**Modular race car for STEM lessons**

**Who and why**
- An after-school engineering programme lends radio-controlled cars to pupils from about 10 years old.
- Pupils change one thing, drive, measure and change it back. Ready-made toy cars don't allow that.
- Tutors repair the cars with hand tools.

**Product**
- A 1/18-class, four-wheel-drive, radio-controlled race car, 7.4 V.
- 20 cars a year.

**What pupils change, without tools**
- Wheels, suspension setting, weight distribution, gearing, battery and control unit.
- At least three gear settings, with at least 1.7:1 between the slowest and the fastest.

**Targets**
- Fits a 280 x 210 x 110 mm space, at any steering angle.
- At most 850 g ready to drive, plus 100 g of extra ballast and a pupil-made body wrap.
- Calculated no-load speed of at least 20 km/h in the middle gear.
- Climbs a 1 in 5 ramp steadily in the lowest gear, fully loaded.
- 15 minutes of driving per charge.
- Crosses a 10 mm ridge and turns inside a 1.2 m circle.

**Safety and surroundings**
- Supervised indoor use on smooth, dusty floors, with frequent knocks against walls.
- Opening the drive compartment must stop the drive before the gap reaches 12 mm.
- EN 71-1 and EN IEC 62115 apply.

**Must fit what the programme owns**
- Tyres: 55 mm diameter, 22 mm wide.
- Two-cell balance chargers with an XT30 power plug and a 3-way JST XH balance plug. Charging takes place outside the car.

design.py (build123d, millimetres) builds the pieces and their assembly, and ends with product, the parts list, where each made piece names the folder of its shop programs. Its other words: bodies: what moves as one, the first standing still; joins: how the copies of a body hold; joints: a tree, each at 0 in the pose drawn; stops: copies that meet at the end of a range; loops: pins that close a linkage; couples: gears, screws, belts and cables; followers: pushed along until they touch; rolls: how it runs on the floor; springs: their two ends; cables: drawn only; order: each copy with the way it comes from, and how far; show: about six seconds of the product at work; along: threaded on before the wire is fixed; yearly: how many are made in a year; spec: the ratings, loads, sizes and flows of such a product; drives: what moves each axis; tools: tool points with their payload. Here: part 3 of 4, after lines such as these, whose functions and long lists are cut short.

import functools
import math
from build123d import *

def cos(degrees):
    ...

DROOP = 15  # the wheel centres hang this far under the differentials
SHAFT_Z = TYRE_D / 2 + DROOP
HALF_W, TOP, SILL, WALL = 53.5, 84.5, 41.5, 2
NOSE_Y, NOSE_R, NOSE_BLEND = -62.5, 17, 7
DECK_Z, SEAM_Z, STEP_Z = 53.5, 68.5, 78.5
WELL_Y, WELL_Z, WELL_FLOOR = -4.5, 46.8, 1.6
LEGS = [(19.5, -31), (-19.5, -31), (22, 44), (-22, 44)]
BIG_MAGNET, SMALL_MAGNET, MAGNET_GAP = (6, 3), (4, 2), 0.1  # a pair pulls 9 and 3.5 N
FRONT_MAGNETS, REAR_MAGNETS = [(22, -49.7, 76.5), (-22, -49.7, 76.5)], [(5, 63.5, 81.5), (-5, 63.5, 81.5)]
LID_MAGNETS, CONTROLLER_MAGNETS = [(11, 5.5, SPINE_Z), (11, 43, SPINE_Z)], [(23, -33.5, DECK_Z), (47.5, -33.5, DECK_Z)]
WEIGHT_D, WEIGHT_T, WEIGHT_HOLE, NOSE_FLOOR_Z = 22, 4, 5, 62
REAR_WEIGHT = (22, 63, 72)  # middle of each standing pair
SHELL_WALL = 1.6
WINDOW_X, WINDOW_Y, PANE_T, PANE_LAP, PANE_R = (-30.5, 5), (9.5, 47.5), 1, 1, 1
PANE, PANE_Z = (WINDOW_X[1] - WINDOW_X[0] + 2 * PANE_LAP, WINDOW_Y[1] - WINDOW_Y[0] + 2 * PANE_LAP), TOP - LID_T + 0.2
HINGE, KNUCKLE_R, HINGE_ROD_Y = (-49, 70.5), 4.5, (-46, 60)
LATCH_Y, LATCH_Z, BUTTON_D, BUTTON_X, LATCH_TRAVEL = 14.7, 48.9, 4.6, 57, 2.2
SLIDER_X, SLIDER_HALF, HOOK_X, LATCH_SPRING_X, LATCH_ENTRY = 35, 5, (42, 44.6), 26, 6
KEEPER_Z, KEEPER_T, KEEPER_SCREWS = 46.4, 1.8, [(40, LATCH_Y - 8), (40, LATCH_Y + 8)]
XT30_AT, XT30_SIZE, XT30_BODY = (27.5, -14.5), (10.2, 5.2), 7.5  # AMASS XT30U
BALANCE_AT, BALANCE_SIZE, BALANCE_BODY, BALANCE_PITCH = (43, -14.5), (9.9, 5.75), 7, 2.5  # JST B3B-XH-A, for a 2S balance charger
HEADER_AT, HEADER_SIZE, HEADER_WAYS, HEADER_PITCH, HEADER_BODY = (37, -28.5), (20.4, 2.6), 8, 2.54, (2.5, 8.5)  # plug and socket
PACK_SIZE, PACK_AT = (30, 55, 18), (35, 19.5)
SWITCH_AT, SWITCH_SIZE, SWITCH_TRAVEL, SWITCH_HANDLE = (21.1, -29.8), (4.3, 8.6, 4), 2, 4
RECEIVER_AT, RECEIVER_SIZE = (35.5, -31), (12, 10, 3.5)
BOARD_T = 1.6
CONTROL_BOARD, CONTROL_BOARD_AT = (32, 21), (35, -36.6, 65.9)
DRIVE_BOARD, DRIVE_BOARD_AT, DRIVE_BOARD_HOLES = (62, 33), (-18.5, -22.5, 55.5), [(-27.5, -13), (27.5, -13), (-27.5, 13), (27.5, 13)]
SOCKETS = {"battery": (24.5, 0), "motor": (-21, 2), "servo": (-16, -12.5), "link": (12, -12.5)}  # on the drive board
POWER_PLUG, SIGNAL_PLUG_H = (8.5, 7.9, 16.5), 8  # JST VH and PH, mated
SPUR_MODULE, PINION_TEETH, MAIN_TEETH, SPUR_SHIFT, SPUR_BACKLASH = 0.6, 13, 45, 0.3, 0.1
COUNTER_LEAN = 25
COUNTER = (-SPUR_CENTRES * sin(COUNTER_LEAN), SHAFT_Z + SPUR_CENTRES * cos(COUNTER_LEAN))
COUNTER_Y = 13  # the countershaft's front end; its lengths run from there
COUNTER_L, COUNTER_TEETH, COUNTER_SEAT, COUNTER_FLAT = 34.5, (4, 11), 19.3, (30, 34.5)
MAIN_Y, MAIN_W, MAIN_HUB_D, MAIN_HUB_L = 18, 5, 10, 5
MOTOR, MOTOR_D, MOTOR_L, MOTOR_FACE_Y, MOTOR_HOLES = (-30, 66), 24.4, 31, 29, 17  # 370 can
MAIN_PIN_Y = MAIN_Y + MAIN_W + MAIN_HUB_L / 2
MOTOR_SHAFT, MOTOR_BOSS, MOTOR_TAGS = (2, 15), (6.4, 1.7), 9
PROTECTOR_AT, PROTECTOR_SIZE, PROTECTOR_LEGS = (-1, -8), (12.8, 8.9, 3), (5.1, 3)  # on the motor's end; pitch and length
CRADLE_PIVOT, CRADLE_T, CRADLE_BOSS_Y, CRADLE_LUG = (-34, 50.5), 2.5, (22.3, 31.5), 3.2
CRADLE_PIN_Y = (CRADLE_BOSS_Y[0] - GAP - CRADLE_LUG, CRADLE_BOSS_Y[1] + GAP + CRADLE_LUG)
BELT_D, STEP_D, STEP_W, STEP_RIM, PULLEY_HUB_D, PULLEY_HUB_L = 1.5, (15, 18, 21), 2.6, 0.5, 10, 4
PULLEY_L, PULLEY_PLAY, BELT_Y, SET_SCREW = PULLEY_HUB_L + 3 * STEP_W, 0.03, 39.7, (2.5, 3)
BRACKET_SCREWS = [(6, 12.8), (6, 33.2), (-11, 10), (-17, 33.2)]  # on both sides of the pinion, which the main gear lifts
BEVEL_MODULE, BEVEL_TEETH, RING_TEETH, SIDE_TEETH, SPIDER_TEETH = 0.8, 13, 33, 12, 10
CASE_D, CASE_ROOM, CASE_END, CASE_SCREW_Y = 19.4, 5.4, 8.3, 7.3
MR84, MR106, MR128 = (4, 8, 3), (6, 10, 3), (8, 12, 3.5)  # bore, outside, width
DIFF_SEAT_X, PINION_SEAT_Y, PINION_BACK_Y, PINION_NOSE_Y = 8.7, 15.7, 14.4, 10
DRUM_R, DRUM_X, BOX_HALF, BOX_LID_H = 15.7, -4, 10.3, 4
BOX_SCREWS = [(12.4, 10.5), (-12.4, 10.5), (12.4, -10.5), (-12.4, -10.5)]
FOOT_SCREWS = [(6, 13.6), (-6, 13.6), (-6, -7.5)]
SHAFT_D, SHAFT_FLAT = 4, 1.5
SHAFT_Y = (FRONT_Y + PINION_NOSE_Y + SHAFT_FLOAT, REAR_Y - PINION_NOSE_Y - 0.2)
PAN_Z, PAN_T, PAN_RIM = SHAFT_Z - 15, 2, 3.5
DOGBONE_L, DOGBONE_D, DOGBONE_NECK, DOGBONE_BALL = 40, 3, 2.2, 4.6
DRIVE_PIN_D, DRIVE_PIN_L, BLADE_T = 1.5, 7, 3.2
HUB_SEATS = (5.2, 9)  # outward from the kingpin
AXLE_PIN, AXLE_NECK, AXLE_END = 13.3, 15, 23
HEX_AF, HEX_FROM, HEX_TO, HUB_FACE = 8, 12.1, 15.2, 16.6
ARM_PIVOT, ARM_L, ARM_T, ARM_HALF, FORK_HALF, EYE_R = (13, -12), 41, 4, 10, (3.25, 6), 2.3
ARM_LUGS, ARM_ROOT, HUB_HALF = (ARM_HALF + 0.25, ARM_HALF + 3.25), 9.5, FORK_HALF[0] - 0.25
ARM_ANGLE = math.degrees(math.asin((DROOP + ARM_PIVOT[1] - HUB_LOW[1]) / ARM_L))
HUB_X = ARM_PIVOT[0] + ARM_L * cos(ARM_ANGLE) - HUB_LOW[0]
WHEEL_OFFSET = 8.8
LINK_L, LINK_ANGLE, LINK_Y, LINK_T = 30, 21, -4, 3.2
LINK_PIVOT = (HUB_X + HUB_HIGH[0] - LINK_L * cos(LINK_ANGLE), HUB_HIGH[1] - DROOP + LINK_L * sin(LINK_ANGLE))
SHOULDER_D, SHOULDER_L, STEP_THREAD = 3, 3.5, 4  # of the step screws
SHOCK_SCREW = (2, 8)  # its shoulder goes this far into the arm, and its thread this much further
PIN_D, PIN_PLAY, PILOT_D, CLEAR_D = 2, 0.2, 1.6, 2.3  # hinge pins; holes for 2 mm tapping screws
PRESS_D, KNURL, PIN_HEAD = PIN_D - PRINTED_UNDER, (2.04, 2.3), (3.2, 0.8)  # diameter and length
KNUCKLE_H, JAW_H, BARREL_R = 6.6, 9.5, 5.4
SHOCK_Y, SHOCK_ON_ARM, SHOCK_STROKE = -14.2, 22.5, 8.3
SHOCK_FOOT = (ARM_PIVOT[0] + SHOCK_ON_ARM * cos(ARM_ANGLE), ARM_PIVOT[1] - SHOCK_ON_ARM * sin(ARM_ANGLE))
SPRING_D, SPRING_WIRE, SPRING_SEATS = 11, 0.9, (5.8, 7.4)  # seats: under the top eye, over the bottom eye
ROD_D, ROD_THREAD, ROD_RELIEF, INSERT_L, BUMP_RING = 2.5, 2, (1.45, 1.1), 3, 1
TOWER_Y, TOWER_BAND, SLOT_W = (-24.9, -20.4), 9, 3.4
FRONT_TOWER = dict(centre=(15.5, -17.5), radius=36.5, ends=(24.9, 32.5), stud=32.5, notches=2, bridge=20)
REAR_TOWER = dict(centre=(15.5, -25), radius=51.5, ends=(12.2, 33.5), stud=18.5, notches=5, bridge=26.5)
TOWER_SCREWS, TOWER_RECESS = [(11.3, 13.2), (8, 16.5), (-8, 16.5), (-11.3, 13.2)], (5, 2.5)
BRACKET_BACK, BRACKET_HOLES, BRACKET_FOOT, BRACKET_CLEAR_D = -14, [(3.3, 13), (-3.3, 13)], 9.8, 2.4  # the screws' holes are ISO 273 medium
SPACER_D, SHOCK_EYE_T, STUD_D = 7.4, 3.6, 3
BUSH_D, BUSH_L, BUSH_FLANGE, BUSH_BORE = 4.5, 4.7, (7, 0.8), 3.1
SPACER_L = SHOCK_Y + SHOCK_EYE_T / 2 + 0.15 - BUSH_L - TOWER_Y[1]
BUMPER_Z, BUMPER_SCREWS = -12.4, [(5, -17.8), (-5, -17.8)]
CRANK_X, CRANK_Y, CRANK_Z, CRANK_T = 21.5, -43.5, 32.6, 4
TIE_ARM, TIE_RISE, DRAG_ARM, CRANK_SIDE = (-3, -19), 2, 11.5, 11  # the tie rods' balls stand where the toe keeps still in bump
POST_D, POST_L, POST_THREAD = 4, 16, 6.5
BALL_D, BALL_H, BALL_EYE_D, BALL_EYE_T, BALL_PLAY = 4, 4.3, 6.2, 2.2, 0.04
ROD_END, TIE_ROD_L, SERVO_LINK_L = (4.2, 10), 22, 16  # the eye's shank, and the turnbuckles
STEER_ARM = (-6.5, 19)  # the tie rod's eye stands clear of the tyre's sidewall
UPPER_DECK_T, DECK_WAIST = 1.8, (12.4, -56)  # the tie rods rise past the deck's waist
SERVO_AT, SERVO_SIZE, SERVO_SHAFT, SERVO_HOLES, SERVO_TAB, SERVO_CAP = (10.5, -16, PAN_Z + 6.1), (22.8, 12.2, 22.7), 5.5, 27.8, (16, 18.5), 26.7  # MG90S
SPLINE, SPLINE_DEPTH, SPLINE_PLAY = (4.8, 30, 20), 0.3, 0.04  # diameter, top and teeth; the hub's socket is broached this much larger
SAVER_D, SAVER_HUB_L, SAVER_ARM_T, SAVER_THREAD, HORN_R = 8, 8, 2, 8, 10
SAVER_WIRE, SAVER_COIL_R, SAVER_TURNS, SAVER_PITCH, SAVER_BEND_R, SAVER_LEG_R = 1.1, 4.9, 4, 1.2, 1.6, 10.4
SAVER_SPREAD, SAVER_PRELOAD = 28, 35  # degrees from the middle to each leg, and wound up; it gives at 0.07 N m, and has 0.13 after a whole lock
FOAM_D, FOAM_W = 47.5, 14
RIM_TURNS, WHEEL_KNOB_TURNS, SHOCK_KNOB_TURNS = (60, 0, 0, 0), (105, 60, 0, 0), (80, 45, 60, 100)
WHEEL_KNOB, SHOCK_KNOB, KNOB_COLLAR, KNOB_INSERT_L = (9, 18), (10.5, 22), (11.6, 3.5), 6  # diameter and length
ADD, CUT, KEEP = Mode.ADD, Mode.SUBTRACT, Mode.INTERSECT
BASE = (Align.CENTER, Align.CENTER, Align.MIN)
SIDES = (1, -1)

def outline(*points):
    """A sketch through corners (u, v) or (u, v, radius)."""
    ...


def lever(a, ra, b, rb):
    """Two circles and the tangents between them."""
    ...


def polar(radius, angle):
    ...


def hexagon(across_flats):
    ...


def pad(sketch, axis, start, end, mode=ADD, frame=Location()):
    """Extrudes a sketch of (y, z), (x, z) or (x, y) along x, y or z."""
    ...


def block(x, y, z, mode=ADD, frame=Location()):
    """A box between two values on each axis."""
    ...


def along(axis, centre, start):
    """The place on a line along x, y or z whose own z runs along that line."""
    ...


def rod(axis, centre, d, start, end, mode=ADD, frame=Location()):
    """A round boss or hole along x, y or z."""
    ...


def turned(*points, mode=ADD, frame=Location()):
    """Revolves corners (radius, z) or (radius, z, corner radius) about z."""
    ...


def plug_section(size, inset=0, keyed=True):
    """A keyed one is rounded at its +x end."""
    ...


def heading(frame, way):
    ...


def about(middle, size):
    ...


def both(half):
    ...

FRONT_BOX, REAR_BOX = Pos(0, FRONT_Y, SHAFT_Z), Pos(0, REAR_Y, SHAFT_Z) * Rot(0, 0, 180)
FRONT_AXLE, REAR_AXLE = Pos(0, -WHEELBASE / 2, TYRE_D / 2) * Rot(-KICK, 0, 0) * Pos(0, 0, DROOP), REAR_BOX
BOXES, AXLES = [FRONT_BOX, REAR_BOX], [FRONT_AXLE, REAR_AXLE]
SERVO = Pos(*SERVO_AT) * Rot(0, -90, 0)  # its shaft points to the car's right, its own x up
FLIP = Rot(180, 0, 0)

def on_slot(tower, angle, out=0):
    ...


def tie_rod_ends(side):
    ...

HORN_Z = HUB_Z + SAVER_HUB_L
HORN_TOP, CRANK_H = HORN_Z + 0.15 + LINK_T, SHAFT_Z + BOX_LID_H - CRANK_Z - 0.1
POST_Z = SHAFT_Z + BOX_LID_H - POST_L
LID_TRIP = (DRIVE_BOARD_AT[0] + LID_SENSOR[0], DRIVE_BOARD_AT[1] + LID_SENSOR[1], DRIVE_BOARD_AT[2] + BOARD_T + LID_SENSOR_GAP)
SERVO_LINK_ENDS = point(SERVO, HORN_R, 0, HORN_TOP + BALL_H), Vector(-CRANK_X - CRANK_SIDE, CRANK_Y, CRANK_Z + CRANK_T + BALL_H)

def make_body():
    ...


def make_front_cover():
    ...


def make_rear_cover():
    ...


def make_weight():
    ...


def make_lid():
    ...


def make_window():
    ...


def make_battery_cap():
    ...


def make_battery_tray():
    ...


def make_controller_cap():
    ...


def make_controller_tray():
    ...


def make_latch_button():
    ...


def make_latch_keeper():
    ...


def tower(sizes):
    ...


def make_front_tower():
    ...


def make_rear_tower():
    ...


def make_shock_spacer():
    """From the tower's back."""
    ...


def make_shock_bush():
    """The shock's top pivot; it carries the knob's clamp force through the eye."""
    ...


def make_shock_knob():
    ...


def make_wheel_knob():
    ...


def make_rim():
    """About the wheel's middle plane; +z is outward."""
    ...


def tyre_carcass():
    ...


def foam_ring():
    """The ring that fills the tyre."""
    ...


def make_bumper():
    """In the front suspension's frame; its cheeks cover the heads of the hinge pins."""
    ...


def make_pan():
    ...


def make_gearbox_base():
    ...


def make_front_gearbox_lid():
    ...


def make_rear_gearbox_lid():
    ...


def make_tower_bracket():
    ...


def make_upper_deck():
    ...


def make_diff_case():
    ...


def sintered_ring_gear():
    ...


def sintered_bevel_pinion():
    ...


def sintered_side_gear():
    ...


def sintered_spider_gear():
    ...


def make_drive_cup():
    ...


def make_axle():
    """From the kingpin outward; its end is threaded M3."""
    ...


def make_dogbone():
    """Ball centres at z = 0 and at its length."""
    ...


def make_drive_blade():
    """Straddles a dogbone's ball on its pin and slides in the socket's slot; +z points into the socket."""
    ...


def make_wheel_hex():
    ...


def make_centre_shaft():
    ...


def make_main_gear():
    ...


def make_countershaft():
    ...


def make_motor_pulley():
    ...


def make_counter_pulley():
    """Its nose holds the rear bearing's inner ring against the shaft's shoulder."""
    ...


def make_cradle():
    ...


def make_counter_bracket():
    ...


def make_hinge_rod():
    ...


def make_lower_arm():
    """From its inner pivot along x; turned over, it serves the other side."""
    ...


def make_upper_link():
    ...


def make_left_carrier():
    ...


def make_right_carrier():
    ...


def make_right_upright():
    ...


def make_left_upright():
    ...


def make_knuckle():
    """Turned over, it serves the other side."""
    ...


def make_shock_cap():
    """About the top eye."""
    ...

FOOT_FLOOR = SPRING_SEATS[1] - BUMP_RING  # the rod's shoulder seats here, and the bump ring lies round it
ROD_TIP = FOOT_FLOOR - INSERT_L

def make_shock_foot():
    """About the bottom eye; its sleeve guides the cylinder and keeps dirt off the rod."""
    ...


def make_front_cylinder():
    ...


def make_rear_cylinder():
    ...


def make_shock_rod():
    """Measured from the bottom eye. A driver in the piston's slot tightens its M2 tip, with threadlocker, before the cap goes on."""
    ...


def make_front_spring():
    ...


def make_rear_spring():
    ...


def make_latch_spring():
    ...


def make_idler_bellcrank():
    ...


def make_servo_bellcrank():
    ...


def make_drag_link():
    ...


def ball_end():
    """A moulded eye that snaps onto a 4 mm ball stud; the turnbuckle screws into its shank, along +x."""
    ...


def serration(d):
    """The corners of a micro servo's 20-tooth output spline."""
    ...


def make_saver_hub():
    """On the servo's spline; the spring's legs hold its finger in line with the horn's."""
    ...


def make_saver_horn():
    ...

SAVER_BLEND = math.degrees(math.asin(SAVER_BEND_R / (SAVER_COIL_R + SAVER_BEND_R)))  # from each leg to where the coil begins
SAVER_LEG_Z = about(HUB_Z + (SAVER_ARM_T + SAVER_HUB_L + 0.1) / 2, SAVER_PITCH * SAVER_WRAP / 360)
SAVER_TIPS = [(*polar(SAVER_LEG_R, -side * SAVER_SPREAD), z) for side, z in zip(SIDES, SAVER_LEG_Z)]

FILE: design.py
def make_saver_spring():
    """A torsion spring with crossed legs; either finger, moving off, winds it tighter."""
    with BuildPart() as spring:
        for side, tip in zip(SIDES, SAVER_TIPS):
            leg, z = -side * SAVER_SPREAD, tip[2]
            knee = (*polar((SAVER_COIL_R + SAVER_BEND_R) * cos(SAVER_BLEND), leg), z)
            with BuildLine(mode=Mode.PRIVATE) as path:
                straight = Line(tip, knee)
                TangentArc(knee, (*polar(SAVER_COIL_R, leg + side * SAVER_BLEND), z), tangent=straight % 1)
            with BuildSketch(Plane(origin=tip, z_dir=straight % 0)):
                Circle(SAVER_WIRE / 2)
            sweep(path=path.wire())
        half = SAVER_WIRE / 2 + 0.03
        add(sleeve(2 * (SAVER_COIL_R - half), 2 * (SAVER_COIL_R + half), SAVER_LEG_Z[0] - half, SAVER_LEG_Z[1] + half))
    return spring.part


# ---------------------------------------------------------------- boards


def make_drive_board():
    with BuildPart() as board:
        with BuildSketch():
            Rectangle(*DRIVE_BOARD)
            with Locations(*DRIVE_BOARD_HOLES):
                Circle(1.1, mode=CUT)
            with Locations(Pos(SOCKETS["battery"]), Pos(SOCKETS["motor"]) * Rot(0, 0, 90)):
                with GridLocations(3.96, 0, 2, 1):  # JST VH pins
                    Circle(0.85, mode=CUT)
        extrude(amount=BOARD_T)
    return board.part


def control_board_corners():
    x, y = CONTROL_BOARD[0] / 2, CONTROL_BOARD[1] / 2
    return [(-x, -y), (x - 2.5, -y), (x, 4.3 - y), (x, y), (-x, y)]


def make_control_board():
    with BuildPart() as board:
        pad(outline(*control_board_corners()), "z", 0, BOARD_T)
    return board.part


# ---------------------------------------------------------------- bought parts


def cross_recess(top, size):
    for turn in (0, 90):
        pad(outline((-size / 2, top + 0.1), (-size / 6, top - 0.45 * size), (size / 6, top - 0.45 * size), (size / 2, top + 0.1)), "y", *both(size / 9), CUT, Rot(0, 0, turn))

def pan_screw(d, length, head, height, tip):
    with BuildPart() as screw:
        turned((0, -length), (d / 2 - tip[0], -length), (d / 2, tip[1] - length), (d / 2, 0), (head / 2, 0), (head / 2, height, 0.55 * height), (0, height))
        cross_recess(height, 0.55 * head)
    return screw.part


def tapping_screw(length):
    return pan_screw(2, length, 3.8, 1.66, (0.8, 1.6))


def sunk_screw(length):
    with BuildPart() as screw:
        turned((0, -length), (0.2, -length), (1, 1.6 - length), (1, -1.1), (2, -0.1), (2, 0), (0, 0))
        cross_recess(0, 2)
    return screw.part


def sunk_socket_screw(length):
    with BuildPart() as screw:
        turned((0, -length), (0.8, -length), (1, 0.2 - length), (1, -1.24), (2.24, 0), (0, 0))
        pad(hexagon(1.3), "z", -0.8, 0, CUT)
    return screw.part


def step_screw(sunk=0, thread=STEP_THREAD):
    """Its shoulder is the pivot from z = 0 up, and seats that far sunk below."""
    tip = -sunk - thread
    with BuildPart() as screw:
        turned((0, tip), (0.6, tip), (1, tip + 0.6), (1, -sunk), (SHOULDER_D / 2, -sunk), (SHOULDER_D / 2, SHOULDER_L), (2.2, SHOULDER_L), (2.2, SHOULDER_L + 1.4, 0.8), (0, SHOULDER_L + 1.4))
        cross_recess(SHOULDER_L + 1.4, 2.4)
    return screw.part


def standoff():
    with BuildPart() as post:
        add(dowel(POST_D, POST_L, 0.2))
        for end, way in zip((0, POST_L), SIDES):
            rod("z", (0, 0), 2, end, end + way * POST_THREAD, CUT)
    return post.part


def ball_stud():
    with BuildPart() as stud:
        turned((0, -STEP_THREAD), (0.6, -STEP_THREAD), (1, 0.6 - STEP_THREAD), (1, BALL_H), (0, BALL_H))
        pad(hexagon(3.5), "z", 0, 1.2)
        with Locations((0, 0, BALL_H)):
            Sphere(BALL_D / 2)
        rod("z", (0, 0), 4, BALL_H + 1.8, BALL_H + 3, CUT)
    return stud.part


def set_screw():
    d, length = SET_SCREW
    with BuildPart() as screw:
        turned((0, -length), (d / 2 - 0.3, -length), (d / 2, 0.3 - length), (d / 2, 0), (0, 0))
        pad(hexagon(1.3), "z", -1.2, 0, CUT)
    return screw.part


def dowel(d, length, edge=None):
    with BuildPart() as pin:
        Cylinder(d / 2, length, align=BASE)
        chamfer(pin.edges().filter_by(GeomType.CIRCLE), edge or d / 10)
    return pin.part


def knurled_pin(length, headed=False):
    """The knurl at z = 0 bites into nylon; a head lets a blade prise the pin out."""
    with BuildPart() as pin:
        add(dowel(PIN_D, length))
        rod("z", (0, 0), KNURL[0], 0.3, 0.3 + KNURL[1])
        if headed:
            turned((0, -PIN_HEAD[1]), (PIN_HEAD[0] / 2, -PIN_HEAD[1], 0.5), (PIN_HEAD[0] / 2, 0), (PIN_D / 2, 0), (PIN_D / 2, 0.3), (0, 0.3))
    return pin.part


def turnbuckle(length):
    """About its middle; turning it sets the toe or the steering's centre."""
    with BuildPart() as part:
        add(Pos(0, 0, -length / 2) * dowel(2, length))
        pad(hexagon(3), "z", *both(1.5))
    return part.part


def sleeve(inside, outside, start, end):
    with BuildPart() as part:
        turned((inside / 2, start), (outside / 2, start), (outside / 2, end), (inside / 2, end))
    return part.part


def bearing(size):
    """Outer ring with its shields, and inner ring."""
    inside, outside, width = size
    race = inside + (outside - inside) / 3
    with BuildPart() as outer:
        turned((race / 2 + 0.05, 0), (outside / 2, 0, 0.15), (outside / 2, width, 0.15), (race / 2 + 0.05, width))
    with BuildPart() as inner:
        turned((inside / 2, 0, 0.15), (race / 2, 0), (race / 2, width), (inside / 2, width, 0.15))
    return outer.part, inner.part


def locknut():
    with BuildPart() as nut:
        pad(hexagon(5.5), "z", 0, 2.4)
        turned((0, 2.4), (2.6, 2.4), (2.6, 4, 0.4), (0, 4))
        rod("z", (0, 0), 3, 0, 4, CUT)
    return nut.part


def o_ring():
    with BuildPart() as ring:
        Torus((ROD_D + BUMP_RING) / 2, BUMP_RING / 2)
    return ring.part


def belt():
    """About the middle step of both pulleys."""
    span, radius = math.dist(MOTOR, COUNTER), STEP_D[1] / 2
    with BuildPart() as part:
        with BuildSketch(mode=Mode.PRIVATE) as track:
            SlotCenterToCenter(span, 2 * radius)
        with BuildSketch(Plane.YZ):
            with Locations((radius, 0)):
                Circle(BELT_D / 2)
        sweep(path=track.sketch.wire())
    return part.part


def motor_can():
    """Its face at z = 0, the shaft along +z."""
    with BuildPart() as can:
        turned((0, -MOTOR_L - 2), (3.2, -MOTOR_L - 2), (3.2, -MOTOR_L), (MOTOR_D / 2, -MOTOR_L, 0.5), (MOTOR_D / 2, 0, 1), (MOTOR_BOSS[0] / 2, 0), (MOTOR_BOSS[0] / 2, MOTOR_BOSS[1]), (0, MOTOR_BOSS[1]))
        rod("z", (0, 0), MOTOR_SHAFT[0] + 0.05, -MOTOR_L, MOTOR_BOSS[1], CUT)
        for side in SIDES:
            rod("z", (0, side * MOTOR_HOLES / 2), 2.5, -3.5, 0, CUT)
            block(about(side * MOTOR_TAGS, 2), both(0.2), (-MOTOR_L - 3, -MOTOR_L))
    return can.part


def motor_shaft():
    with BuildPart() as shaft:
        rod("z", (0, 0), MOTOR_SHAFT[0], 0.5 - MOTOR_L, MOTOR_SHAFT[1])
    return shaft.part


def protector():
    """A radial PTC, glued to the motor's end so that the can warms it too; in the motor's frame."""
    (x, y), (length, width, thickness), (pitch, leg) = PROTECTOR_AT, PROTECTOR_SIZE, PROTECTOR_LEGS
    with BuildPart() as part:
        add(Pos(x, y, -MOTOR_L - thickness) * brick(length, width, thickness, 1.5))
        for side in SIDES:
            rod("x", (y + side * pitch / 2, -MOTOR_L - thickness / 2), 0.6, x, x + length / 2 + leg)
    return part.part


def servo_case():
    length, width, height = SERVO_SIZE
    with BuildPart() as case:
        block(both(width / 2), about(SERVO_SHAFT, length), (0, height))
        block(both(width / 2), about(SERVO_SHAFT, SERVO_HOLES + 4.4), SERVO_TAB)
        rod("z", (0, 0), 11.6, height, SERVO_CAP)
        pad(lever((0, 0), 2.7, (0, 6), 2.7), "z", height, SERVO_CAP)
        rod("z", (0, 0), SPLINE[0] + 0.1, height, SERVO_CAP, CUT)
        for side in SIDES:
            rod("z", (0, SERVO_SHAFT + side * SERVO_HOLES / 2), 2.2, *SERVO_TAB, CUT)
    return case.part


def servo_output():
    with BuildPart() as output:
        rod("z", (0, 0), SPLINE[0], SERVO_SIZE[2] + 0.1, SERVO_CAP)
        pad(outline(*serration(SPLINE[0])), "z", SERVO_CAP, SPLINE[1])
        rod("z", (0, 0), 2, SPLINE[1] - 4, SPLINE[1], CUT)
    return output.part


def brick(width, length, height, radius=0.4):
    with BuildPart() as part:
        with BuildSketch():
            RectangleRounded(width, length, radius)
        extrude(amount=height)
    return part.part


def xt30(male):
    """The mating face at z = 0, the solder cups toward -z."""
    with BuildPart() as plug:
        pad(plug_section(XT30_SIZE), "z", -XT30_BODY, 0)
        if male:
            pad(plug_section(XT30_SIZE, 0.6), "z", -5.4, 0, CUT)
        else:
            pad(plug_section(XT30_SIZE, 0.65), "z", 0, 5.2)
        for side in SIDES:
            rod("z", (side * 2.5, 0), 2.6, -XT30_BODY - 2, -XT30_BODY)
    return plug.part


def header(male):
    """The mating face at z = 0, the solder tails toward -z."""
    depth = HEADER_BODY[0 if male else 1]
    with BuildPart() as strip:
        block(both(HEADER_SIZE[0] / 2), both(HEADER_SIZE[1] / 2), (-depth, 0))
        with GridLocations(HEADER_PITCH, 0, HEADER_WAYS, 1):
            block(both(0.32), both(0.32), (-depth - 2, 5.5 if male else -depth))
            if not male:
                block(both(0.38), both(0.38), (-6, 0), CUT)
    return strip.part


def balance_socket():
    """Its mouth at z = 0, the solder tails toward -z."""
    with BuildPart() as socket:
        pad(plug_section(BALANCE_SIZE, keyed=False), "z", -BALANCE_BODY, 0)
        pad(plug_section(BALANCE_SIZE, 0.8, False), "z", -5.2, 0, CUT)
        with GridLocations(BALANCE_PITCH, 0, 3, 1):
            block(both(0.32), both(0.32), (-BALANCE_BODY - 3, -1.2))
    return socket.part


def switch_case():
    """Its top at z = 0."""
    with BuildPart() as case:
        block(both(SWITCH_SIZE[0] / 2), both(SWITCH_SIZE[1] / 2), (-SWITCH_SIZE[2], 0))
        block(both(1.05), both(1 + SWITCH_TRAVEL / 2), (-2, 0), CUT)
        for y in (-2, 0, 2):
            block(both(0.15), about(y, 0.6), (-SWITCH_SIZE[2] - 2.5, -SWITCH_SIZE[2]))
    return case.part


# ---------------------------------------------------------------- places

X, Y, Z = Vector(1, 0, 0), Vector(0, 1, 0), Vector(0, 0, 1)


def facing(frame, xyz, way):
    """A screw's or pin's place: its own z points along way."""
    return frame * Plane(origin=xyz, z_dir=way).location


class Corner:
    """The frames of one wheel station; side is +1 or -1 in its axle's frame."""

    def __init__(self, number, name, box, axle, side, tower):
        self.n, self.name, self.axle, self.side, self.tower, self.front = number, name, axle, side, tower, number < 3
        swung = lambda xz, y, angle: axle * Pos(side * xz[0], y, xz[1]) * Rot(0, angle if side > 0 else 180 - angle, 0)
        self.out, self.pin, self.up = heading(axle, (side, 0, 0)), heading(axle, (0, 1, 0)), heading(axle, (0, 0, 1))
        self.arm, self.link = swung(ARM_PIVOT, 0, ARM_ANGLE), swung(LINK_PIVOT, LINK_Y, LINK_ANGLE)
        self.hub = axle * Pos(side * HUB_X, 0, -DROOP)
        self.knuckle = self.hub * Rot(0, 0 if side > 0 else 180, 0)
        self.wheel = Pos(self.hub.position) * Rot(0, 90 * round(self.out.X), 0)
        self.cup = box * Rot(0, 90 * side, 0)
        drop = self.hub.position - self.cup.position
        self.shaft = (self.out * math.sqrt(DOGBONE_L**2 - drop.Y**2 - drop.Z**2) + Vector(0, drop.Y, drop.Z)).normalized()
        inner = self.hub.position - self.shaft * DOGBONE_L  # the outer ball lies on the kingpin's axis, the inner one plunges
        self.dogbone = Plane(origin=inner, z_dir=self.shaft, x_dir=self.shaft.cross(Z).cross(self.shaft)).location
        level = Vector(self.shaft.X, self.shaft.Y, 0).normalized()
        self.blades = [Plane(origin=inner + self.shaft * z, x_dir=Z, z_dir=level * way).location for z, way in ((0, -1), (DOGBONE_L, 1))]
        top = on_slot(tower, tower["stud"])
        lean = Rot(0, side * math.degrees(math.atan2(top[0] - SHOCK_FOOT[0], top[1] - SHOCK_FOOT[1])), 0)
        self.cap, self.foot = (axle * Pos(side * x, SHOCK_Y, z) * lean for x, z in (top, SHOCK_FOOT))
        self.stud = axle * Pos(side * top[0], 0, top[1])
        self.knob = self.stud * Pos(0, TOWER_Y[0], 0) * Rot(90, 0, 0) * Rot(0, 0, SHOCK_KNOB_TURNS[number - 1])
        self.wheel_knob = self.wheel * Pos(0, 0, HUB_FACE) * Rot(0, 0, WHEEL_KNOB_TURNS[number - 1])
        self.rim = self.wheel * Pos(0, 0, WHEEL_OFFSET) * Rot(0, 0, RIM_TURNS[number - 1])
        self.carrier = ["Left carrier-1", "Right carrier-1", "Left upright-1", "Right upright-1"][number - 1]
        self.end = "Front" if self.front else "Rear"
        self.cylinder, self.spring = (f"{self.end} {piece}-{2 - number % 2}" for piece in ("cylinder", "spring"))

    def one(self, *pieces):
        return [f"{piece}-{self.n}" for piece in pieces]

    def two(self, piece):
        return [f"{piece}-{2 * self.n - 1}", f"{piece}-{2 * self.n}"]


CORNERS = [Corner(1, "front left", FRONT_BOX, FRONT_AXLE, 1, FRONT_TOWER), Corner(2, "front right", FRONT_BOX, FRONT_AXLE, -1, FRONT_TOWER), Corner(3, "rear left", REAR_BOX, REAR_AXLE, -1, REAR_TOWER), Corner(4, "rear right", REAR_BOX, REAR_AXLE, 1, REAR_TOWER)]
FRONTS, REARS = CORNERS[:2], CORNERS[2:]
DIFFS = [box * Rot(0, 90, 0) for box in BOXES]
MESH = 270 - COUNTER_LEAN  # where the pinion meets the main gear
COUNTERSHAFT = along("y", COUNTER, COUNTER_Y) * Rot(0, 0, MESH - 180 + (MESH - 180 / MAIN_TEETH) % (360 / MAIN_TEETH) * MAIN_TEETH / PINION_TEETH)
COUNTER_PULLEY = COUNTERSHAFT * Pos(0, 0, BELT_Y + 1.5 * STEP_W + PULLEY_HUB_L - COUNTER_Y) * FLIP
MOTOR_FACE, MOTOR_PULLEY = along("y", MOTOR, MOTOR_FACE_Y), along("y", MOTOR, BELT_Y - 1.5 * STEP_W - PULLEY_HUB_L) * Rot(0, 0, 180)
BELT = Plane(origin=((MOTOR[0] + COUNTER[0]) / 2, BELT_Y, (MOTOR[1] + COUNTER[1]) / 2), x_dir=(COUNTER[0] - MOTOR[0], 0, COUNTER[1] - MOTOR[1]), z_dir=Y).location
CRANKS = [Pos(side * CRANK_X, CRANK_Y, CRANK_Z) for side in SIDES]
TIE_RODS = [Plane(origin=a, x_dir=b - a, z_dir=(b - a).cross(Z + FRONTS[0].up).cross(b - a)).location for a, b in map(tie_rod_ends, SIDES)]
SERVO_LINK = Plane(origin=SERVO_LINK_ENDS[0], x_dir=(run := SERVO_LINK_ENDS[1] - SERVO_LINK_ENDS[0]), z_dir=run.cross(X).cross(run)).location
LINKS = [(TIE_RODS[0], math.dist(*tie_rod_ends(1)), 0), (TIE_RODS[1], math.dist(*tie_rod_ends(-1)), 0), (SERVO_LINK, math.dist(*SERVO_LINK_ENDS), 90)]  # frame, length, twist
ROD_ENDS = [place for frame, length, twist in LINKS for place in (frame, frame * Pos(length, 0, 0) * Rot(twist, 0, 180))]
TURNBUCKLES = [frame * along("x", (0, 0), length / 2) for frame, length, _ in LINKS]
WHEEL_BEARINGS = [c.wheel * Pos(0, 0, seat) for c in CORNERS for seat in HUB_SEATS]
SHAFT_BEARINGS = [*[box * along("y", (0, 0), PINION_SEAT_Y) for box in BOXES], COUNTERSHAFT * Pos(0, 0, COUNTER_SEAT)]
DIFF_BEARINGS = [c.cup * Pos(0, 0, DIFF_SEAT_X) for c in CORNERS]
MAGNETS, CATCHES = FRONT_MAGNETS + REAR_MAGNETS, LID_MAGNETS + CONTROLLER_MAGNETS
BOARD_TOP = DRIVE_BOARD_AT[2] + BOARD_T
PLUG = {name: Vector(DRIVE_BOARD_AT[0] + x, DRIVE_BOARD_AT[1] + y, BOARD_TOP) for name, (x, y) in SOCKETS.items()}
CONTROL = Pos(CONTROL_BOARD_AT) * Rot(-90, 0, 0) * Pos(0, 0, -BOARD_T)

if __name__ == "__main__":
    arm, link, hexes, axle, cup, bone, rim, tyre = make_lower_arm(), make_upper_link(), make_wheel_hex(), make_axle(), make_drive_cup(), make_dogbone(), make_rim(), tyre_carcass()
    base, bracket, case, ring, bevel, side_gear, spider = make_gearbox_base(), make_tower_bracket(), make_diff_case(), sintered_ring_gear(), sintered_bevel_pinion(), sintered_side_gear(), sintered_spider_gear()
    cap, foot, piston, spacer, bush, shock_knob, wheel_knob = make_shock_cap(), make_shock_foot(), make_shock_rod(), make_shock_spacer(), make_shock_bush(), make_shock_knob(), make_wheel_knob()
    front_cylinder, rear_cylinder, front_spring, rear_spring = make_front_cylinder(), make_rear_cylinder(), make_front_spring(), make_rear_spring()
    blade, knuckle, rod_end, tie_rod, weight, foam = make_drive_blade(), make_knuckle(), ball_end(), turnbuckle(TIE_ROD_L), make_weight(), foam_ring()
    screw_6, screw_8, screw_10, sunk_6, sunk_8, step, ball, grub = tapping_screw(6), tapping_screw(8), tapping_screw(10), sunk_screw(6), sunk_screw(8), step_screw(), ball_stud(), set_screw()
    stud, motor_screw, nut, insert, bump_ring, magnet = pan_screw(STUD_D, 20, 5.6, 2.4, (0.35, 0.36)), pan_screw(2.5, 5, 5, 2.1, (0.3, 0.3)), locknut(), sleeve(STUD_D, STUD_D + 1, -KNOB_INSERT_L, 0), o_ring(), dowel(*BIG_MAGNET, 0.2)
    arm_pin, hub_pin, kingpin, cross_pin, drive_pin = knurled_pin(26, True), knurled_pin(12), knurled_pin(5, True), knurled_pin(18), dowel(DRIVE_PIN_D, DRIVE_PIN_L)
    screw_16, shock_screw, post, post_screw, post_foot_screw, catch = tapping_screw(16), step_screw(*SHOCK_SCREW), standoff(), pan_screw(2, 6, 4, 1.6, (0.25, 0.24)), sunk_socket_screw(10), dowel(*SMALL_MAGNET, 0.2)
    small, middle, large, power_plug = bearing(MR84), bearing(MR106), bearing(MR128), brick(*POWER_PLUG)
    assembly = Compound(children=[
        make_pan(),  # Pan-1
        FRONT_AXLE * make_bumper(),  # Bumper-1
        *[FRONT_AXLE * Pos(*at, BUMPER_Z - PAN_T) * FLIP * sunk_6 for at in BUMPER_SCREWS],  # Bumper screw
        *[box * base for box in BOXES],  # Gearbox base
        FRONT_BOX * make_front_gearbox_lid(),  # Front gearbox lid-1
        REAR_BOX * make_rear_gearbox_lid(),  # Rear gearbox lid-1
        *[box * Pos(*at, PAN_Z - PAN_T - SHAFT_Z) * FLIP * sunk_8 for box in BOXES for at in FOOT_SCREWS],  # Foot screw
        *[box * Pos(*at, BOX_LID_H) * screw_8 for box, places in zip(BOXES, (BOX_SCREWS[2:], BOX_SCREWS)) for at in places],  # Gearbox screw
        Pos(0, 0, SHAFT_Z + BOX_LID_H) * make_upper_deck(),  # Upper deck-1
        *[FRONT_BOX * Pos(*at, BOX_LID_H + UPPER_DECK_T) * screw_10 for at in BOX_SCREWS[:2]],  # Deck screw
        *[Pos(side * CRANK_X, CRANK_Y, POST_Z) * post for side in SIDES],  # Post
        *[Pos(side * CRANK_X, CRANK_Y, PAN_Z - PAN_T) * FLIP * post_foot_screw for side in SIDES],  # Post foot screw
        *[Pos(side * CRANK_X, CRANK_Y, POST_Z + POST_L + UPPER_DECK_T) * post_screw for side in SIDES],  # Post screw
        *[diff * case for diff in DIFFS],  # Diff case
        *[diff * ring for diff in DIFFS],  # Ring gear
        *[diff * Pos(0, side * CASE_SCREW_Y, CASE_END) * sunk_8 for diff in DIFFS for side in SIDES],  # Diff screw
        *[box * Pos(0, 0, 9) * FLIP * cross_pin for box in BOXES],  # Cross pin
        *[box * Rot(turn, 0, 0) * spider for box in BOXES for turn in (0, 180)],  # Spider gear
        *[c.cup * side_gear for c in CORNERS],  # Side gear
        *[c.cup * cup for c in CORNERS],  # Drive cup
        *[place * large[0] for place in DIFF_BEARINGS],  # Diff bearing outer
        *[place * large[1] for place in DIFF_BEARINGS],  # Diff bearing inner
        along("y", (0, SHAFT_Z), SHAFT_Y[0]) * make_centre_shaft(),  # Centre shaft-1
        *[box * along("y", (0, 0), 0) * bevel for box in BOXES],  # Bevel pinion
        along("y", (0, SHAFT_Z), MAIN_Y) * make_main_gear(),  # Main gear-1
        Pos(0, MAIN_PIN_Y, SHAFT_Z - MAIN_HUB_D / 2) * dowel(DRIVE_PIN_D, MAIN_HUB_D),  # Gear pin-1
        *[place * small[0] for place in SHAFT_BEARINGS],  # Shaft bearing outer
        *[place * small[1] for place in SHAFT_BEARINGS],  # Shaft bearing inner
        *[c.dogbone * bone for c in CORNERS],  # Dogbone
        *[c.dogbone * along("y", (0, z), -DRIVE_PIN_L / 2) * drive_pin for c in CORNERS for z in (0, DOGBONE_L)],  # Dogbone pin
        *[place * blade for c in CORNERS for place in c.blades],  # Drive blade
        *[c.arm * arm for c in CORNERS],  # Lower arm
        *[c.arm * along("y", (0, 0), -ARM_LUGS[1]) * arm_pin for c in CORNERS],  # Arm pin
        *[c.arm * along("y", (ARM_L, 0), -FORK_HALF[1]) * hub_pin for c in CORNERS],  # Hub pin
        CORNERS[0].hub * make_left_carrier(),  # Left carrier-1
        CORNERS[1].hub * make_right_carrier(),  # Right carrier-1
        CORNERS[2].hub * make_left_upright(),  # Left upright-1
        CORNERS[3].hub * make_right_upright(),  # Right upright-1
        *[c.knuckle * knuckle for c in FRONTS],  # Knuckle
        *[c.hub * way * Pos(0, 0, -JAW_H) * kingpin for c in FRONTS for way in (FLIP, Location())],  # Kingpin
        *[c.link * link for c in CORNERS],  # Upper link
        *[facing(c.link, (x, SHOULDER_L / 2, 0), -Y) * step for c in CORNERS for x in (0, LINK_L)],  # Link screw
        *[place * small[0] for place in WHEEL_BEARINGS],  # Wheel bearing outer
        *[place * small[1] for place in WHEEL_BEARINGS],  # Wheel bearing inner
        *[c.wheel * axle for c in CORNERS],  # Axle
        *[c.wheel * along("x", (0, AXLE_PIN), -DRIVE_PIN_L / 2) * drive_pin for c in CORNERS],  # Axle pin
        *[c.wheel * hexes for c in CORNERS],  # Wheel hex
        *[c.rim * rim for c in CORNERS],  # Rim
        *[c.rim * tyre for c in CORNERS],  # Tyre
        *[c.rim * Pos(0, 0, -FOAM_W / 2) * foam for c in CORNERS],  # Tyre foam
        *[c.wheel_knob * wheel_knob for c in CORNERS],  # Wheel knob
        *[c.wheel_knob * nut for c in CORNERS],  # Wheel nut
        *[frame * bracket for frame in AXLES],  # Tower bracket
        *[facing(frame, (x, BRACKET_BACK - 3.8, z), -Y) * screw_8 for frame in AXLES for x, z in BRACKET_HOLES],  # Bracket screw
        FRONT_AXLE * make_front_tower(),  # Front tower-1
        REAR_AXLE * make_rear_tower(),  # Rear tower-1
        *[facing(frame, (x, TOWER_Y[0] + TOWER_RECESS[1], z), -Y) * screw_8 for frame in AXLES for x, z in TOWER_SCREWS[::3]],  # Tower screw
        *[facing(frame, (x, TOWER_Y[0] + TOWER_RECESS[1], z), -Y) * screw_16 for frame in AXLES for x, z in TOWER_SCREWS[1:3]],  # Long tower screw
        *[c.cap * cap for c in CORNERS],  # Shock cap
        *[c.foot * Pos(0, 0, SPRING_SEATS[1] + SHOCK_STROKE) * front_cylinder for c in FRONTS],  # Front cylinder
        *[c.foot * Pos(0, 0, SPRING_SEATS[1] + SHOCK_STROKE) * rear_cylinder for c in REARS],  # Rear cylinder
        *[c.foot * Pos(0, 0, SPRING_SEATS[1]) * front_spring for c in FRONTS],  # Front spring
        *[c.foot * Pos(0, 0, SPRING_SEATS[1]) * rear_spring for c in REARS],  # Rear spring
        *[c.foot * piston for c in CORNERS],  # Shock rod
        *[c.foot * Pos(0, 0, FOOT_FLOOR + BUMP_RING / 2) * bump_ring for c in CORNERS],  # Bump ring
        *[c.foot * foot for c in CORNERS],  # Shock foot
        *[c.foot * Pos(0, 0, FOOT_FLOOR) * sleeve(ROD_THREAD, ROD_THREAD + 1, -INSERT_L, 0) for c in CORNERS],  # Foot insert
        *[facing(c.foot, (0, SHOULDER_L / 2, 0), -Y) * shock_screw for c in CORNERS],  # Shock screw
        *[c.stud * along("y", (0, 0), TOWER_Y[1]) * spacer for c in CORNERS],  # Shock spacer
        *[c.stud * along("y", (0, 0), TOWER_Y[1] + SPACER_L) * bush for c in CORNERS],  # Shock bush
        *[c.stud * along("y", (0, 0), TOWER_Y[1] + SPACER_L + BUSH_L) * stud for c in CORNERS],  # Shock stud
        *[c.knob * shock_knob for c in CORNERS],  # Shock knob
        *[c.knob * Pos(0, 0, 0.3) * FLIP * insert for c in CORNERS],  # Knob insert
        SERVO * servo_case(),  # Servo case-1
        SERVO * servo_output(),  # Servo output-1
        *[SERVO * Pos(0, SERVO_SHAFT + side * SERVO_HOLES / 2, SERVO_TAB[1]) * screw_8 for side in SIDES],  # Servo screw
        SERVO * make_saver_hub(),  # Saver hub-1
        SERVO * make_saver_horn(),  # Saver horn-1
        SERVO * make_saver_spring(),  # Saver spring-1
        SERVO * Pos(0, 0, HORN_Z) * step_screw(0, SAVER_THREAD),  # Saver screw-1
        TURNBUCKLES[2] * turnbuckle(SERVO_LINK_L),  # Servo link-1
        CRANKS[0] * make_idler_bellcrank(),  # Idler bellcrank-1
        CRANKS[1] * make_servo_bellcrank(),  # Servo bellcrank-1
        Pos(0, CRANK_Y - DRAG_ARM, CRANK_Z + CRANK_T + 0.15) * make_drag_link(),  # Drag link-1
        *[crank * Pos(0, -DRAG_ARM, CRANK_T) * step for crank in CRANKS],  # Drag screw
        *[place * tie_rod for place in TURNBUCKLES[:2]],  # Tie rod
        *[place * rod_end for place in ROD_ENDS],  # Rod end
        *[Pos(tie_rod_ends(side)[0] - Z * BALL_H) * ball for side in SIDES],  # Ball stud
        *[c.hub * Pos(c.side * STEER_ARM[0], STEER_ARM[1], CRANK_T / 2) * ball for c in FRONTS],  # Ball stud
        CRANKS[1] * Pos(-CRANK_SIDE, 0, CRANK_T) * ball,  # Ball stud-5
        SERVO * Pos(HORN_R, 0, HORN_TOP) * ball,  # Ball stud-6
        make_body(),  # Body-1
        *[Pos(*at, PAN_Z - PAN_T) * FLIP * sunk_8 for at in LEGS],  # Body screw
        make_lid(),  # Lid-1
        Pos(sum(WINDOW_X) / 2, sum(WINDOW_Y) / 2, PANE_Z) * make_window(),  # Window-1
        along("y", HINGE, HINGE_ROD_Y[0]) * make_hinge_rod(),  # Hinge rod-1
        make_cradle(),  # Cradle-1
        along("y", CRADLE_PIVOT, CRADLE_PIN_Y[1]) * FLIP * knurled_pin(16),  # Cradle pin-1
        MOTOR_FACE * motor_can(),  # Motor can-1
        MOTOR_FACE * motor_shaft(),  # Motor shaft-1
        *[MOTOR_FACE * Pos(0, side * MOTOR_HOLES / 2, CRADLE_T) * motor_screw for side in SIDES],  # Motor screw
        MOTOR_FACE * protector(),  # Motor protector-1
        MOTOR_PULLEY * make_motor_pulley(),  # Motor pulley-1
        COUNTER_PULLEY * make_counter_pulley(),  # Counter pulley-1
        *[place * along("x", (0, PULLEY_HUB_L / 2), seat + SET_SCREW[1]) * grub for place, seat in ((MOTOR_PULLEY, MOTOR_SHAFT[0] / 2), (COUNTER_PULLEY, SHAFT_FLAT))],  # Set screw
        BELT * belt(),  # Belt-1
        COUNTERSHAFT * make_countershaft(),  # Countershaft-1
        COUNTERSHAFT * middle[0],  # Pinion bearing outer-1
        COUNTERSHAFT * middle[1],  # Pinion bearing inner-1
        make_counter_bracket(),  # Counter bracket-1
        *[Pos(*at, WELL_Z + 2.5) * screw_8 for at in BRACKET_SCREWS],  # Counter screw
        Pos(DRIVE_BOARD_AT) * make_drive_board(),  # Drive board-1
        *[Pos(DRIVE_BOARD_AT) * Pos(*at, BOARD_T) * screw_6 for at in DRIVE_BOARD_HOLES],  # Board screw
        *[Pos(PLUG[name]) * power_plug for name in ("battery", "motor")],  # Power plug
        Pos(PLUG["servo"]) * brick(7.9, 4.5, SIGNAL_PLUG_H),  # Servo plug-1
        Pos(PLUG["link"]) * brick(17.9, 4.5, SIGNAL_PLUG_H),  # Link plug-1
        Pos(*XT30_AT, DECK_Z) * xt30(True),  # Battery plug-1
        Pos(*HEADER_AT, DECK_Z) * header(False),  # Controller socket-1
        make_latch_button(),  # Latch button-1

        along("x", (LATCH_Y, LATCH_Z), LATCH_SPRING_X) * make_latch_spring(),  # Latch spring-1
        make_latch_keeper(),  # Latch keeper-1
        *[Pos(*at, KEEPER_Z - KEEPER_T) * FLIP * screw_6 for at in KEEPER_SCREWS],  # Keeper screw
        make_battery_tray(),  # Battery tray-1
        make_battery_cap(),  # Battery cap-1
        Pos(*PACK_AT, DECK_Z + SHELL_WALL) * brick(*PACK_SIZE, 2),  # Battery pack-1
        Pos(*XT30_AT, DECK_Z) * FLIP * xt30(False),  # Battery socket-1
        Pos(*BALANCE_AT, DECK_Z) * FLIP * balance_socket(),  # Balance socket-1
        make_controller_tray(),  # Controller tray-1
        make_controller_cap(),  # Controller cap-1
        CONTROL * make_control_board(),  # Control board-1
        Pos(*HEADER_AT, DECK_Z) * FLIP * header(True),  # Controller plug-1
        Pos(*RECEIVER_AT, TOP - SHELL_WALL) * FLIP * brick(*RECEIVER_SIZE),  # Receiver-1
        Pos(*SWITCH_AT, STEP_Z - SHELL_WALL) * switch_case(),  # Switch case-1
        Pos(SWITCH_AT[0], SWITCH_AT[1] - SWITCH_TRAVEL / 2, STEP_Z - SHELL_WALL - 2) * brick(2, 2, 2 + SWITCH_HANDLE, 0.2),  # Switch knob-1
        make_front_cover(),  # Front cover-1
        make_rear_cover(),  # Rear cover-1
        *[Pos(x, y, z - BIG_MAGNET[1]) * magnet for x, y, z in MAGNETS],  # Body magnet
        *[Pos(x, y, z + MAGNET_GAP) * magnet for x, y, z in MAGNETS],  # Cover magnet
        *[Pos(x, y, z - SMALL_MAGNET[1]) * catch for x, y, z in CATCHES],  # Catch magnet
        *[Pos(x, y, z + MAGNET_GAP) * catch for x, y, z in [*LID_MAGNETS, LID_TRIP]],  # Lid magnet
        *[Pos(x, y, z + MAGNET_GAP) * catch for x, y, z in CONTROLLER_MAGNETS],  # Controller magnet
        *[Pos(0, NOSE_Y, NOSE_FLOOR_Z + k * WEIGHT_T) * weight for k in (0, 1)],  # Weight
        *[along("y", (side * REAR_WEIGHT[0], REAR_WEIGHT[2]), REAR_WEIGHT[1] - k * WEIGHT_T) * weight for side in SIDES for k in (0, 1)],  # Weight
    ])


# ---------------------------------------------------------------- product

WHITE, ORANGE, RED, YELLOW, GREEN, BLUE, PURPLE, BLACK = "#f4f4f2 paint", "#ff9a3c paint", "#dc2850 paint", "#eec824 paint", "#6fdc50 paint", "#9cc4f4 paint", "#5f42b0 paint", "black plastic"
PRINTED = {
    WHITE: ["Body", "Latch keeper"],
    ORANGE: ["Lid"],
    RED: ["Front cover", "Rear cover"],
    YELLOW: ["Battery cap", "Battery tray", "Latch button"],
    GREEN: ["Controller cap", "Controller tray"],
    BLUE: ["Front tower", "Rear tower", "Shock spacer", "Shock knob"],
    PURPLE: ["Wheel knob"],
    BLACK: ["Pan", "Bumper", "Upper deck", "Gearbox base", "Front gearbox lid", "Rear gearbox lid", "Tower bracket", "Lower arm", "Upper link", "Left carrier", "Right carrier", "Left upright", "Right upright", "Knuckle", "Rim", "Shock cap", "Shock foot", "Idler bellcrank", "Servo bellcrank", "Drag link", "Saver hub", "Saver horn", "Cradle", "Counter bracket"],
    "white plastic": ["Diff case", "Drive blade"],
}


def made(name, material, finish, **more):
    return {name: {"folder": name.lower().replace(" ", "_"), "material": material, "finish": finish, **more}}


def bought(what, *names, **more):
    return {name: {"bought": what, **more} for name in names}


def thread(male, d, pitch, start, end, at=(0, 0)):
    return {"male": male, "d": d, "pitch": pitch, "from": [*at, start], "to": [*at, end]}


STEEL = "case-hardening steel 16MnCr5"  # unleaded, as a toy needs
pieces = {name: entry for finish, names in PRINTED.items() for piece in names for name, entry in made(piece, "PA12", finish).items()}
for entry in [
    made("Window", "acrylic", "clear"),
    made("Weight", "mild steel S235", "zinc steel"),
    made("Drive cup", STEEL, "blackened steel"),
    made("Dogbone", STEEL, "blackened steel"),
    made("Axle", STEEL, "blackened steel", threads=[thread(True, 3, 0.5, AXLE_END, AXLE_NECK + 1)]),
    made("Centre shaft", STEEL, "blackened steel"),
    made("Countershaft", STEEL, "blackened steel"),
    made("Main gear", "acetal (POM)", "white plastic"),
    made("Motor pulley", "aluminium 6061-T6", "dark grey anodised aluminium"),
    made("Counter pulley", "aluminium 6061-T6", "dark grey anodised aluminium"),
    made("Wheel hex", "aluminium 6061-T6", "black anodised aluminium"),
    made("Shock bush", "stainless steel 303", "stainless steel"),
    made("Saver spring", "spring steel", "blackened steel", flexible=True),
    made("Hinge rod", "stainless steel 304", "stainless steel"),
    made("Front cylinder", "aluminium 6061-T6", "black anodised aluminium"),
    made("Rear cylinder", "aluminium 6061-T6", "black anodised aluminium"),
    made("Shock rod", "stainless steel 303", "stainless steel", threads=[thread(True, ROD_THREAD, 0.4, ROD_TIP, FOOT_FLOOR - ROD_RELIEF[1])]),
    made("Front spring", "stainless steel 304", "stainless steel"),
    made("Rear spring", "stainless steel 304", "stainless steel"),
    made("Latch spring", "stainless steel 304", "stainless steel"),
    made("Drive board", "FR4", "green plastic"),
    made("Control board", "FR4", "green plastic"),
    # Tyres, bevel gears and ball ends are the usual spares of 1/18 buggies; the gears run in grease
    bought("1/18 buggy tyre 55 x 22, pin tread", "Tyre", material="rubber NR", finish="black rubber"),
    bought("foam insert for a 55 mm tyre", "Tyre foam", material="foam", finish="grey foam"),
    *[bought(f"1/18 differential {what}, sintered steel, module {BEVEL_MODULE}, {teeth} teeth", name, material="sintered steel", finish="steel") for name, what, teeth in (("Ring gear", "ring gear", RING_TEETH), ("Bevel pinion", "bevel pinion", BEVEL_TEETH), ("Side gear", "side gear", SIDE_TEETH), ("Spider gear", "spider gear", SPIDER_TEETH))],
    bought("moulded ball end for a 4 mm ball and an M2 rod", "Rod end", material="PA6", finish=BLACK),
    bought("round standoff 4 x 16, M2 at both ends", "Post", material="stainless steel", finish="stainless steel", threads=[thread(False, 2, 0.4, 0, POST_THREAD), thread(False, 2, 0.4, POST_L, POST_L - POST_THREAD)]),
    bought("ISO10642 M2x10", "Post foot screw"),  # with threadlocker
    bought("ISO7045 M2x6", "Post screw"),  # with threadlocker
    bought("TAPPING 2x6", "Board screw", "Keeper screw"),
    bought("TAPPING 2x16", "Long tower screw"),
    bought("TAPPING 2x8", "Gearbox screw", "Bracket screw", finish="blackened steel"),
    bought("TAPPING 2x8", "Tower screw", "Servo screw", "Counter screw"),
    bought("TAPPING 2x10", "Deck screw", finish="blackened steel"),
    bought("countersunk tapping screw 2 x 6, cross recess", "Bumper screw", material="steel", finish="blackened steel", threads=[thread(True, 2, -0.9, -1.1, -6)]),
    bought("countersunk tapping screw 2 x 8, cross recess", "Foot screw", "Body screw", "Diff screw", material="steel", finish="blackened steel", threads=[thread(True, 2, -0.9, -1.1, -8)]),
    bought("tapping step screw 2 x 4, shoulder 3 x 3.5, cross recess", "Link screw", "Drag screw", material="steel", finish="blackened steel", threads=[thread(True, 2, -0.6, 0, -STEP_THREAD)]),
    bought("tapping step screw 2 x 8, shoulder 3 x 5.5, cross recess", "Shock screw", material="steel", finish="blackened steel", threads=[thread(True, 2, -0.6, -SHOCK_SCREW[0], -sum(SHOCK_SCREW))]),
    bought("shoulder screw M2 x 8, shoulder 3 x 3.5, cross recess, with locking patch", "Saver screw", material="steel", finish="blackened steel", threads=[thread(True, 2, 0.4, 0, -SAVER_THREAD)]),
    *[bought(f"turnbuckle M2 x {length}, hardened", name, material="steel", finish="blackened steel", threads=[thread(True, 2, -0.4, side * 1.5, side * length / 2) for side in SIDES]) for name, length in (("Tie rod", TIE_ROD_L), ("Servo link", SERVO_LINK_L))],
    bought("ball stud 4 mm with tapping thread 2 x 4", "Ball stud", material="steel", finish="zinc steel", threads=[thread(True, 2, -0.6, 0, -STEP_THREAD)]),
    bought("ISO7045 M3x20", "Shock stud"),
    bought("ISO7045 M2.5x5", "Motor screw"),  # with threadlocker
    bought("ISO4026 M2.5x3", "Set screw"),  # with threadlocker
    bought("ISO10511 M3", "Wheel nut"),
    bought("INSERT M3x6", "Knob insert"),
    bought("INSERT M2x3", "Foot insert"),
    *[bought(f"headed pin 2 x {length}, knurled under the head", name, material="steel", finish="blackened steel") for name, length in (("Arm pin", 26), ("Kingpin", 5))],
    *[bought(f"pin 2 x {length}, knurled at one end", name, material="steel", finish="steel") for name, length in (("Cross pin", 18), ("Cradle pin", 16), ("Hub pin", 12))],
    bought("spring pin ISO 8752 1.5 x 10", "Gear pin", material="spring steel", finish="blackened steel"),
    bought("spring pin ISO 8752 1.5 x 7", "Dogbone pin", "Axle pin", material="spring steel", finish="blackened steel"),
    bought("ORING 2.5x1", "Bump ring"),
    bought("MAGNET 6x3", "Body magnet", "Cover magnet"),
    bought("MAGNET 4x2", "Catch magnet", "Lid magnet", "Controller magnet"),
    bought("ball bearing MR84ZZ 4 x 8 x 3", "Wheel bearing outer", "Wheel bearing inner", "Shaft bearing outer", "Shaft bearing inner", material="steel", finish="steel", grams=0.3),
    bought("ball bearing MR106ZZ 6 x 10 x 3", "Pinion bearing outer", "Pinion bearing inner", material="steel", finish="steel", grams=0.4),
    bought("ball bearing MR128ZZ 8 x 12 x 3.5", "Diff bearing outer", "Diff bearing inner", material="steel", finish="steel", grams=0.5),
    bought("round polyurethane belt 1.5 x 98, endless", "Belt", material="rubber", finish="#1fa59a rubber", grams=0.2),  # the shut lid stretches it by 6.5%, to 2.5 N a strand
    bought("brushed DC motor 370 with ball bearings, 7.4 V 14 W, 22000 rpm, 30 mN m at stall", "Motor can", material="steel", finish="zinc steel", grams=54, threads=[thread(False, 2.5, 0.45, 0, -3.5, (0, side * MOTOR_HOLES / 2)) for side in SIDES]),
    bought("brushed DC motor 370 with ball bearings, 7.4 V 14 W, 22000 rpm, 30 mN m at stall", "Motor shaft", material="steel", finish="steel", grams=1),
    bought("resettable PTC fuse, radial, 16 V, holds 4 A, trips at 6.8 A", "Motor protector", material="plastic", finish="#d8a020 plastic", grams=0.5),  # warm, it still holds about 3 A
    bought("micro servo MG90S, 5 V 0.7 A, 0.2 N m", "Servo case", material="ABS", finish=BLACK, grams=12.4),
    bought("micro servo MG90S, 5 V 0.7 A, 0.2 N m", "Servo output", material="brass", finish="brass", grams=1, threads=[thread(False, 2, 0.4, SPLINE[1], SPLINE[1] - 4)]),
    bought("LiPo pack 2S 7.4 V 1100 mAh 15 C with balance lead, and protection board that reads its thermistor", "Battery pack", material="plastic", finish="#2a4fa0 plastic", grams=62),
    bought("JST XH keyed header, 3 ways, 3 A", "Balance socket", material="PA6", finish="white plastic", grams=0.3),
    bought("XT30U male plug, 15 A", "Battery plug", material="PA6", finish="yellow plastic", grams=0.8),
    bought("XT30U female socket, 15 A", "Battery socket", material="PA6", finish="yellow plastic", grams=0.9),
    bought("socket strip 2.54 mm, 8 ways, 3 A", "Controller socket", material="PA6", finish=BLACK, grams=0.5),
    bought("pin header 2.54 mm, 8 ways, 3 A", "Controller plug", material="PA6", finish=BLACK, grams=0.4),
    bought("JST VH header with keyed plug, 2 ways, 10 A", "Power plug", material="PA6", finish="white plastic", grams=1.3),
    bought("JST PH header with keyed plug, 3 ways, 2 A", "Servo plug", material="PA6", finish="white plastic", grams=0.3),
    bought("JST PH header with keyed plug, 8 ways, 2 A", "Link plug", material="PA6", finish="white plastic", grams=0.6),
    bought("2.4 GHz micro receiver module with chip aerial, 3.3 V 50 mA, serial output", "Receiver", material="FR4", finish="#203050 plastic", grams=0.8),
    bought("miniature slide switch SS12D00G4, 0.3 A", "Switch case", "Switch knob", material="ABS", finish=BLACK),
]:
    pieces.update(entry)


def copies(piece, *numbers):
    return [f"{piece}-{n}" for n in numbers]


def ones(*names):
    return [f"{name}-1" for name in names]


def joint(name, on, moves, at, axis, reach=None, kind="hinge", **more):
    return {"name": name, "type": kind, "on": on, "moves": moves, "at": list(at), "axis": list(axis), **({"range": list(reach)} if reach else {}), **more}


def couple(follows, drive, ratio, *between):
    return {"follows": follows, "drive": drive, "ratio": ratio, "between": list(between)}


def loop(first, second, at, axis, **more):
    return {"between": [first, second], "at": list(at), "axis": list(axis), **more}


def put(names, way=None, travel=30, **more):
    return {"put": [names] if isinstance(names, str) else list(names), **({"from": list(way), "travel": travel} if way else {}), **more}


def group(name, steps, way, travel, **more):
    return [{"group": name, "steps": steps}, put("@" + name, way, travel, **more)]


def ball_link(name, turnbuckle_copy, number, way, travel):
    run = heading(TURNBUCKLES[number - 1], (0, 0, 1))
    return group(name, [put(turnbuckle_copy), put(f"Rod end-{2 * number - 1}", -run, 10), put(f"Rod end-{2 * number}", run, 10)], way, travel)


def rings(piece, number):
    return [f"{piece} bearing outer-{number}", f"{piece} bearing inner-{number}"]


# The linkages' free settings: ride, shock mounts, steering and the split of each differential.
AT_REST = {"steering": 0, "saver": 0, **{f"{c.name} {part}": 0 for c in CORNERS for part in ("spring", "mount")}, "front left cup": 0, "rear left cup": 0}


def others(name):
    return {other: 0 for other in AT_REST if other != name}


bodies = {
    "chassis": ["Pan-1"],
    "lid": ones("Lid", "Window") + copies("Lid magnet", 1, 2, 3),
    "cradle": ones("Cradle", "Motor can", "Motor protector") + copies("Motor screw", 1, 2),
    "rotor": ones("Motor shaft", "Motor pulley", "Set screw"),
    "countershaft": ones("Countershaft", "Counter pulley", "Pinion bearing inner") + ["Set screw-2", "Shaft bearing inner-3"],
    "centre shaft": ones("Centre shaft", "Main gear", "Gear pin") + copies("Bevel pinion", 1, 2) + copies("Shaft bearing inner", 1, 2),
    "servo hub": ones("Servo output", "Saver hub", "Saver screw"),
    "servo horn": ["Saver horn-1", "Ball stud-6"],
    "servo link": ["Servo link-1"] + copies("Rod end", 5, 6),
    "servo bellcrank": ["Servo bellcrank-1", "Drag screw-2", "Ball stud-2", "Ball stud-5"],
    "idler bellcrank": ["Idler bellcrank-1", "Drag screw-1", "Ball stud-1"],
    "drag link": ["Drag link-1"],
    "latch": ["Latch button-1"],
    "battery": ones("Battery tray", "Battery cap", "Battery pack", "Battery socket", "Balance socket"),
    "controller": ones("Controller tray", "Controller cap", "Control board", "Controller plug", "Receiver", "Switch case") + copies("Controller magnet", 1, 2),
    "switch": ["Switch knob-1"],
    "front cover": ["Front cover-1"] + copies("Cover magnet", 1, 2),
    "rear cover": ["Rear cover-1"] + copies("Cover magnet", 3, 4),
}
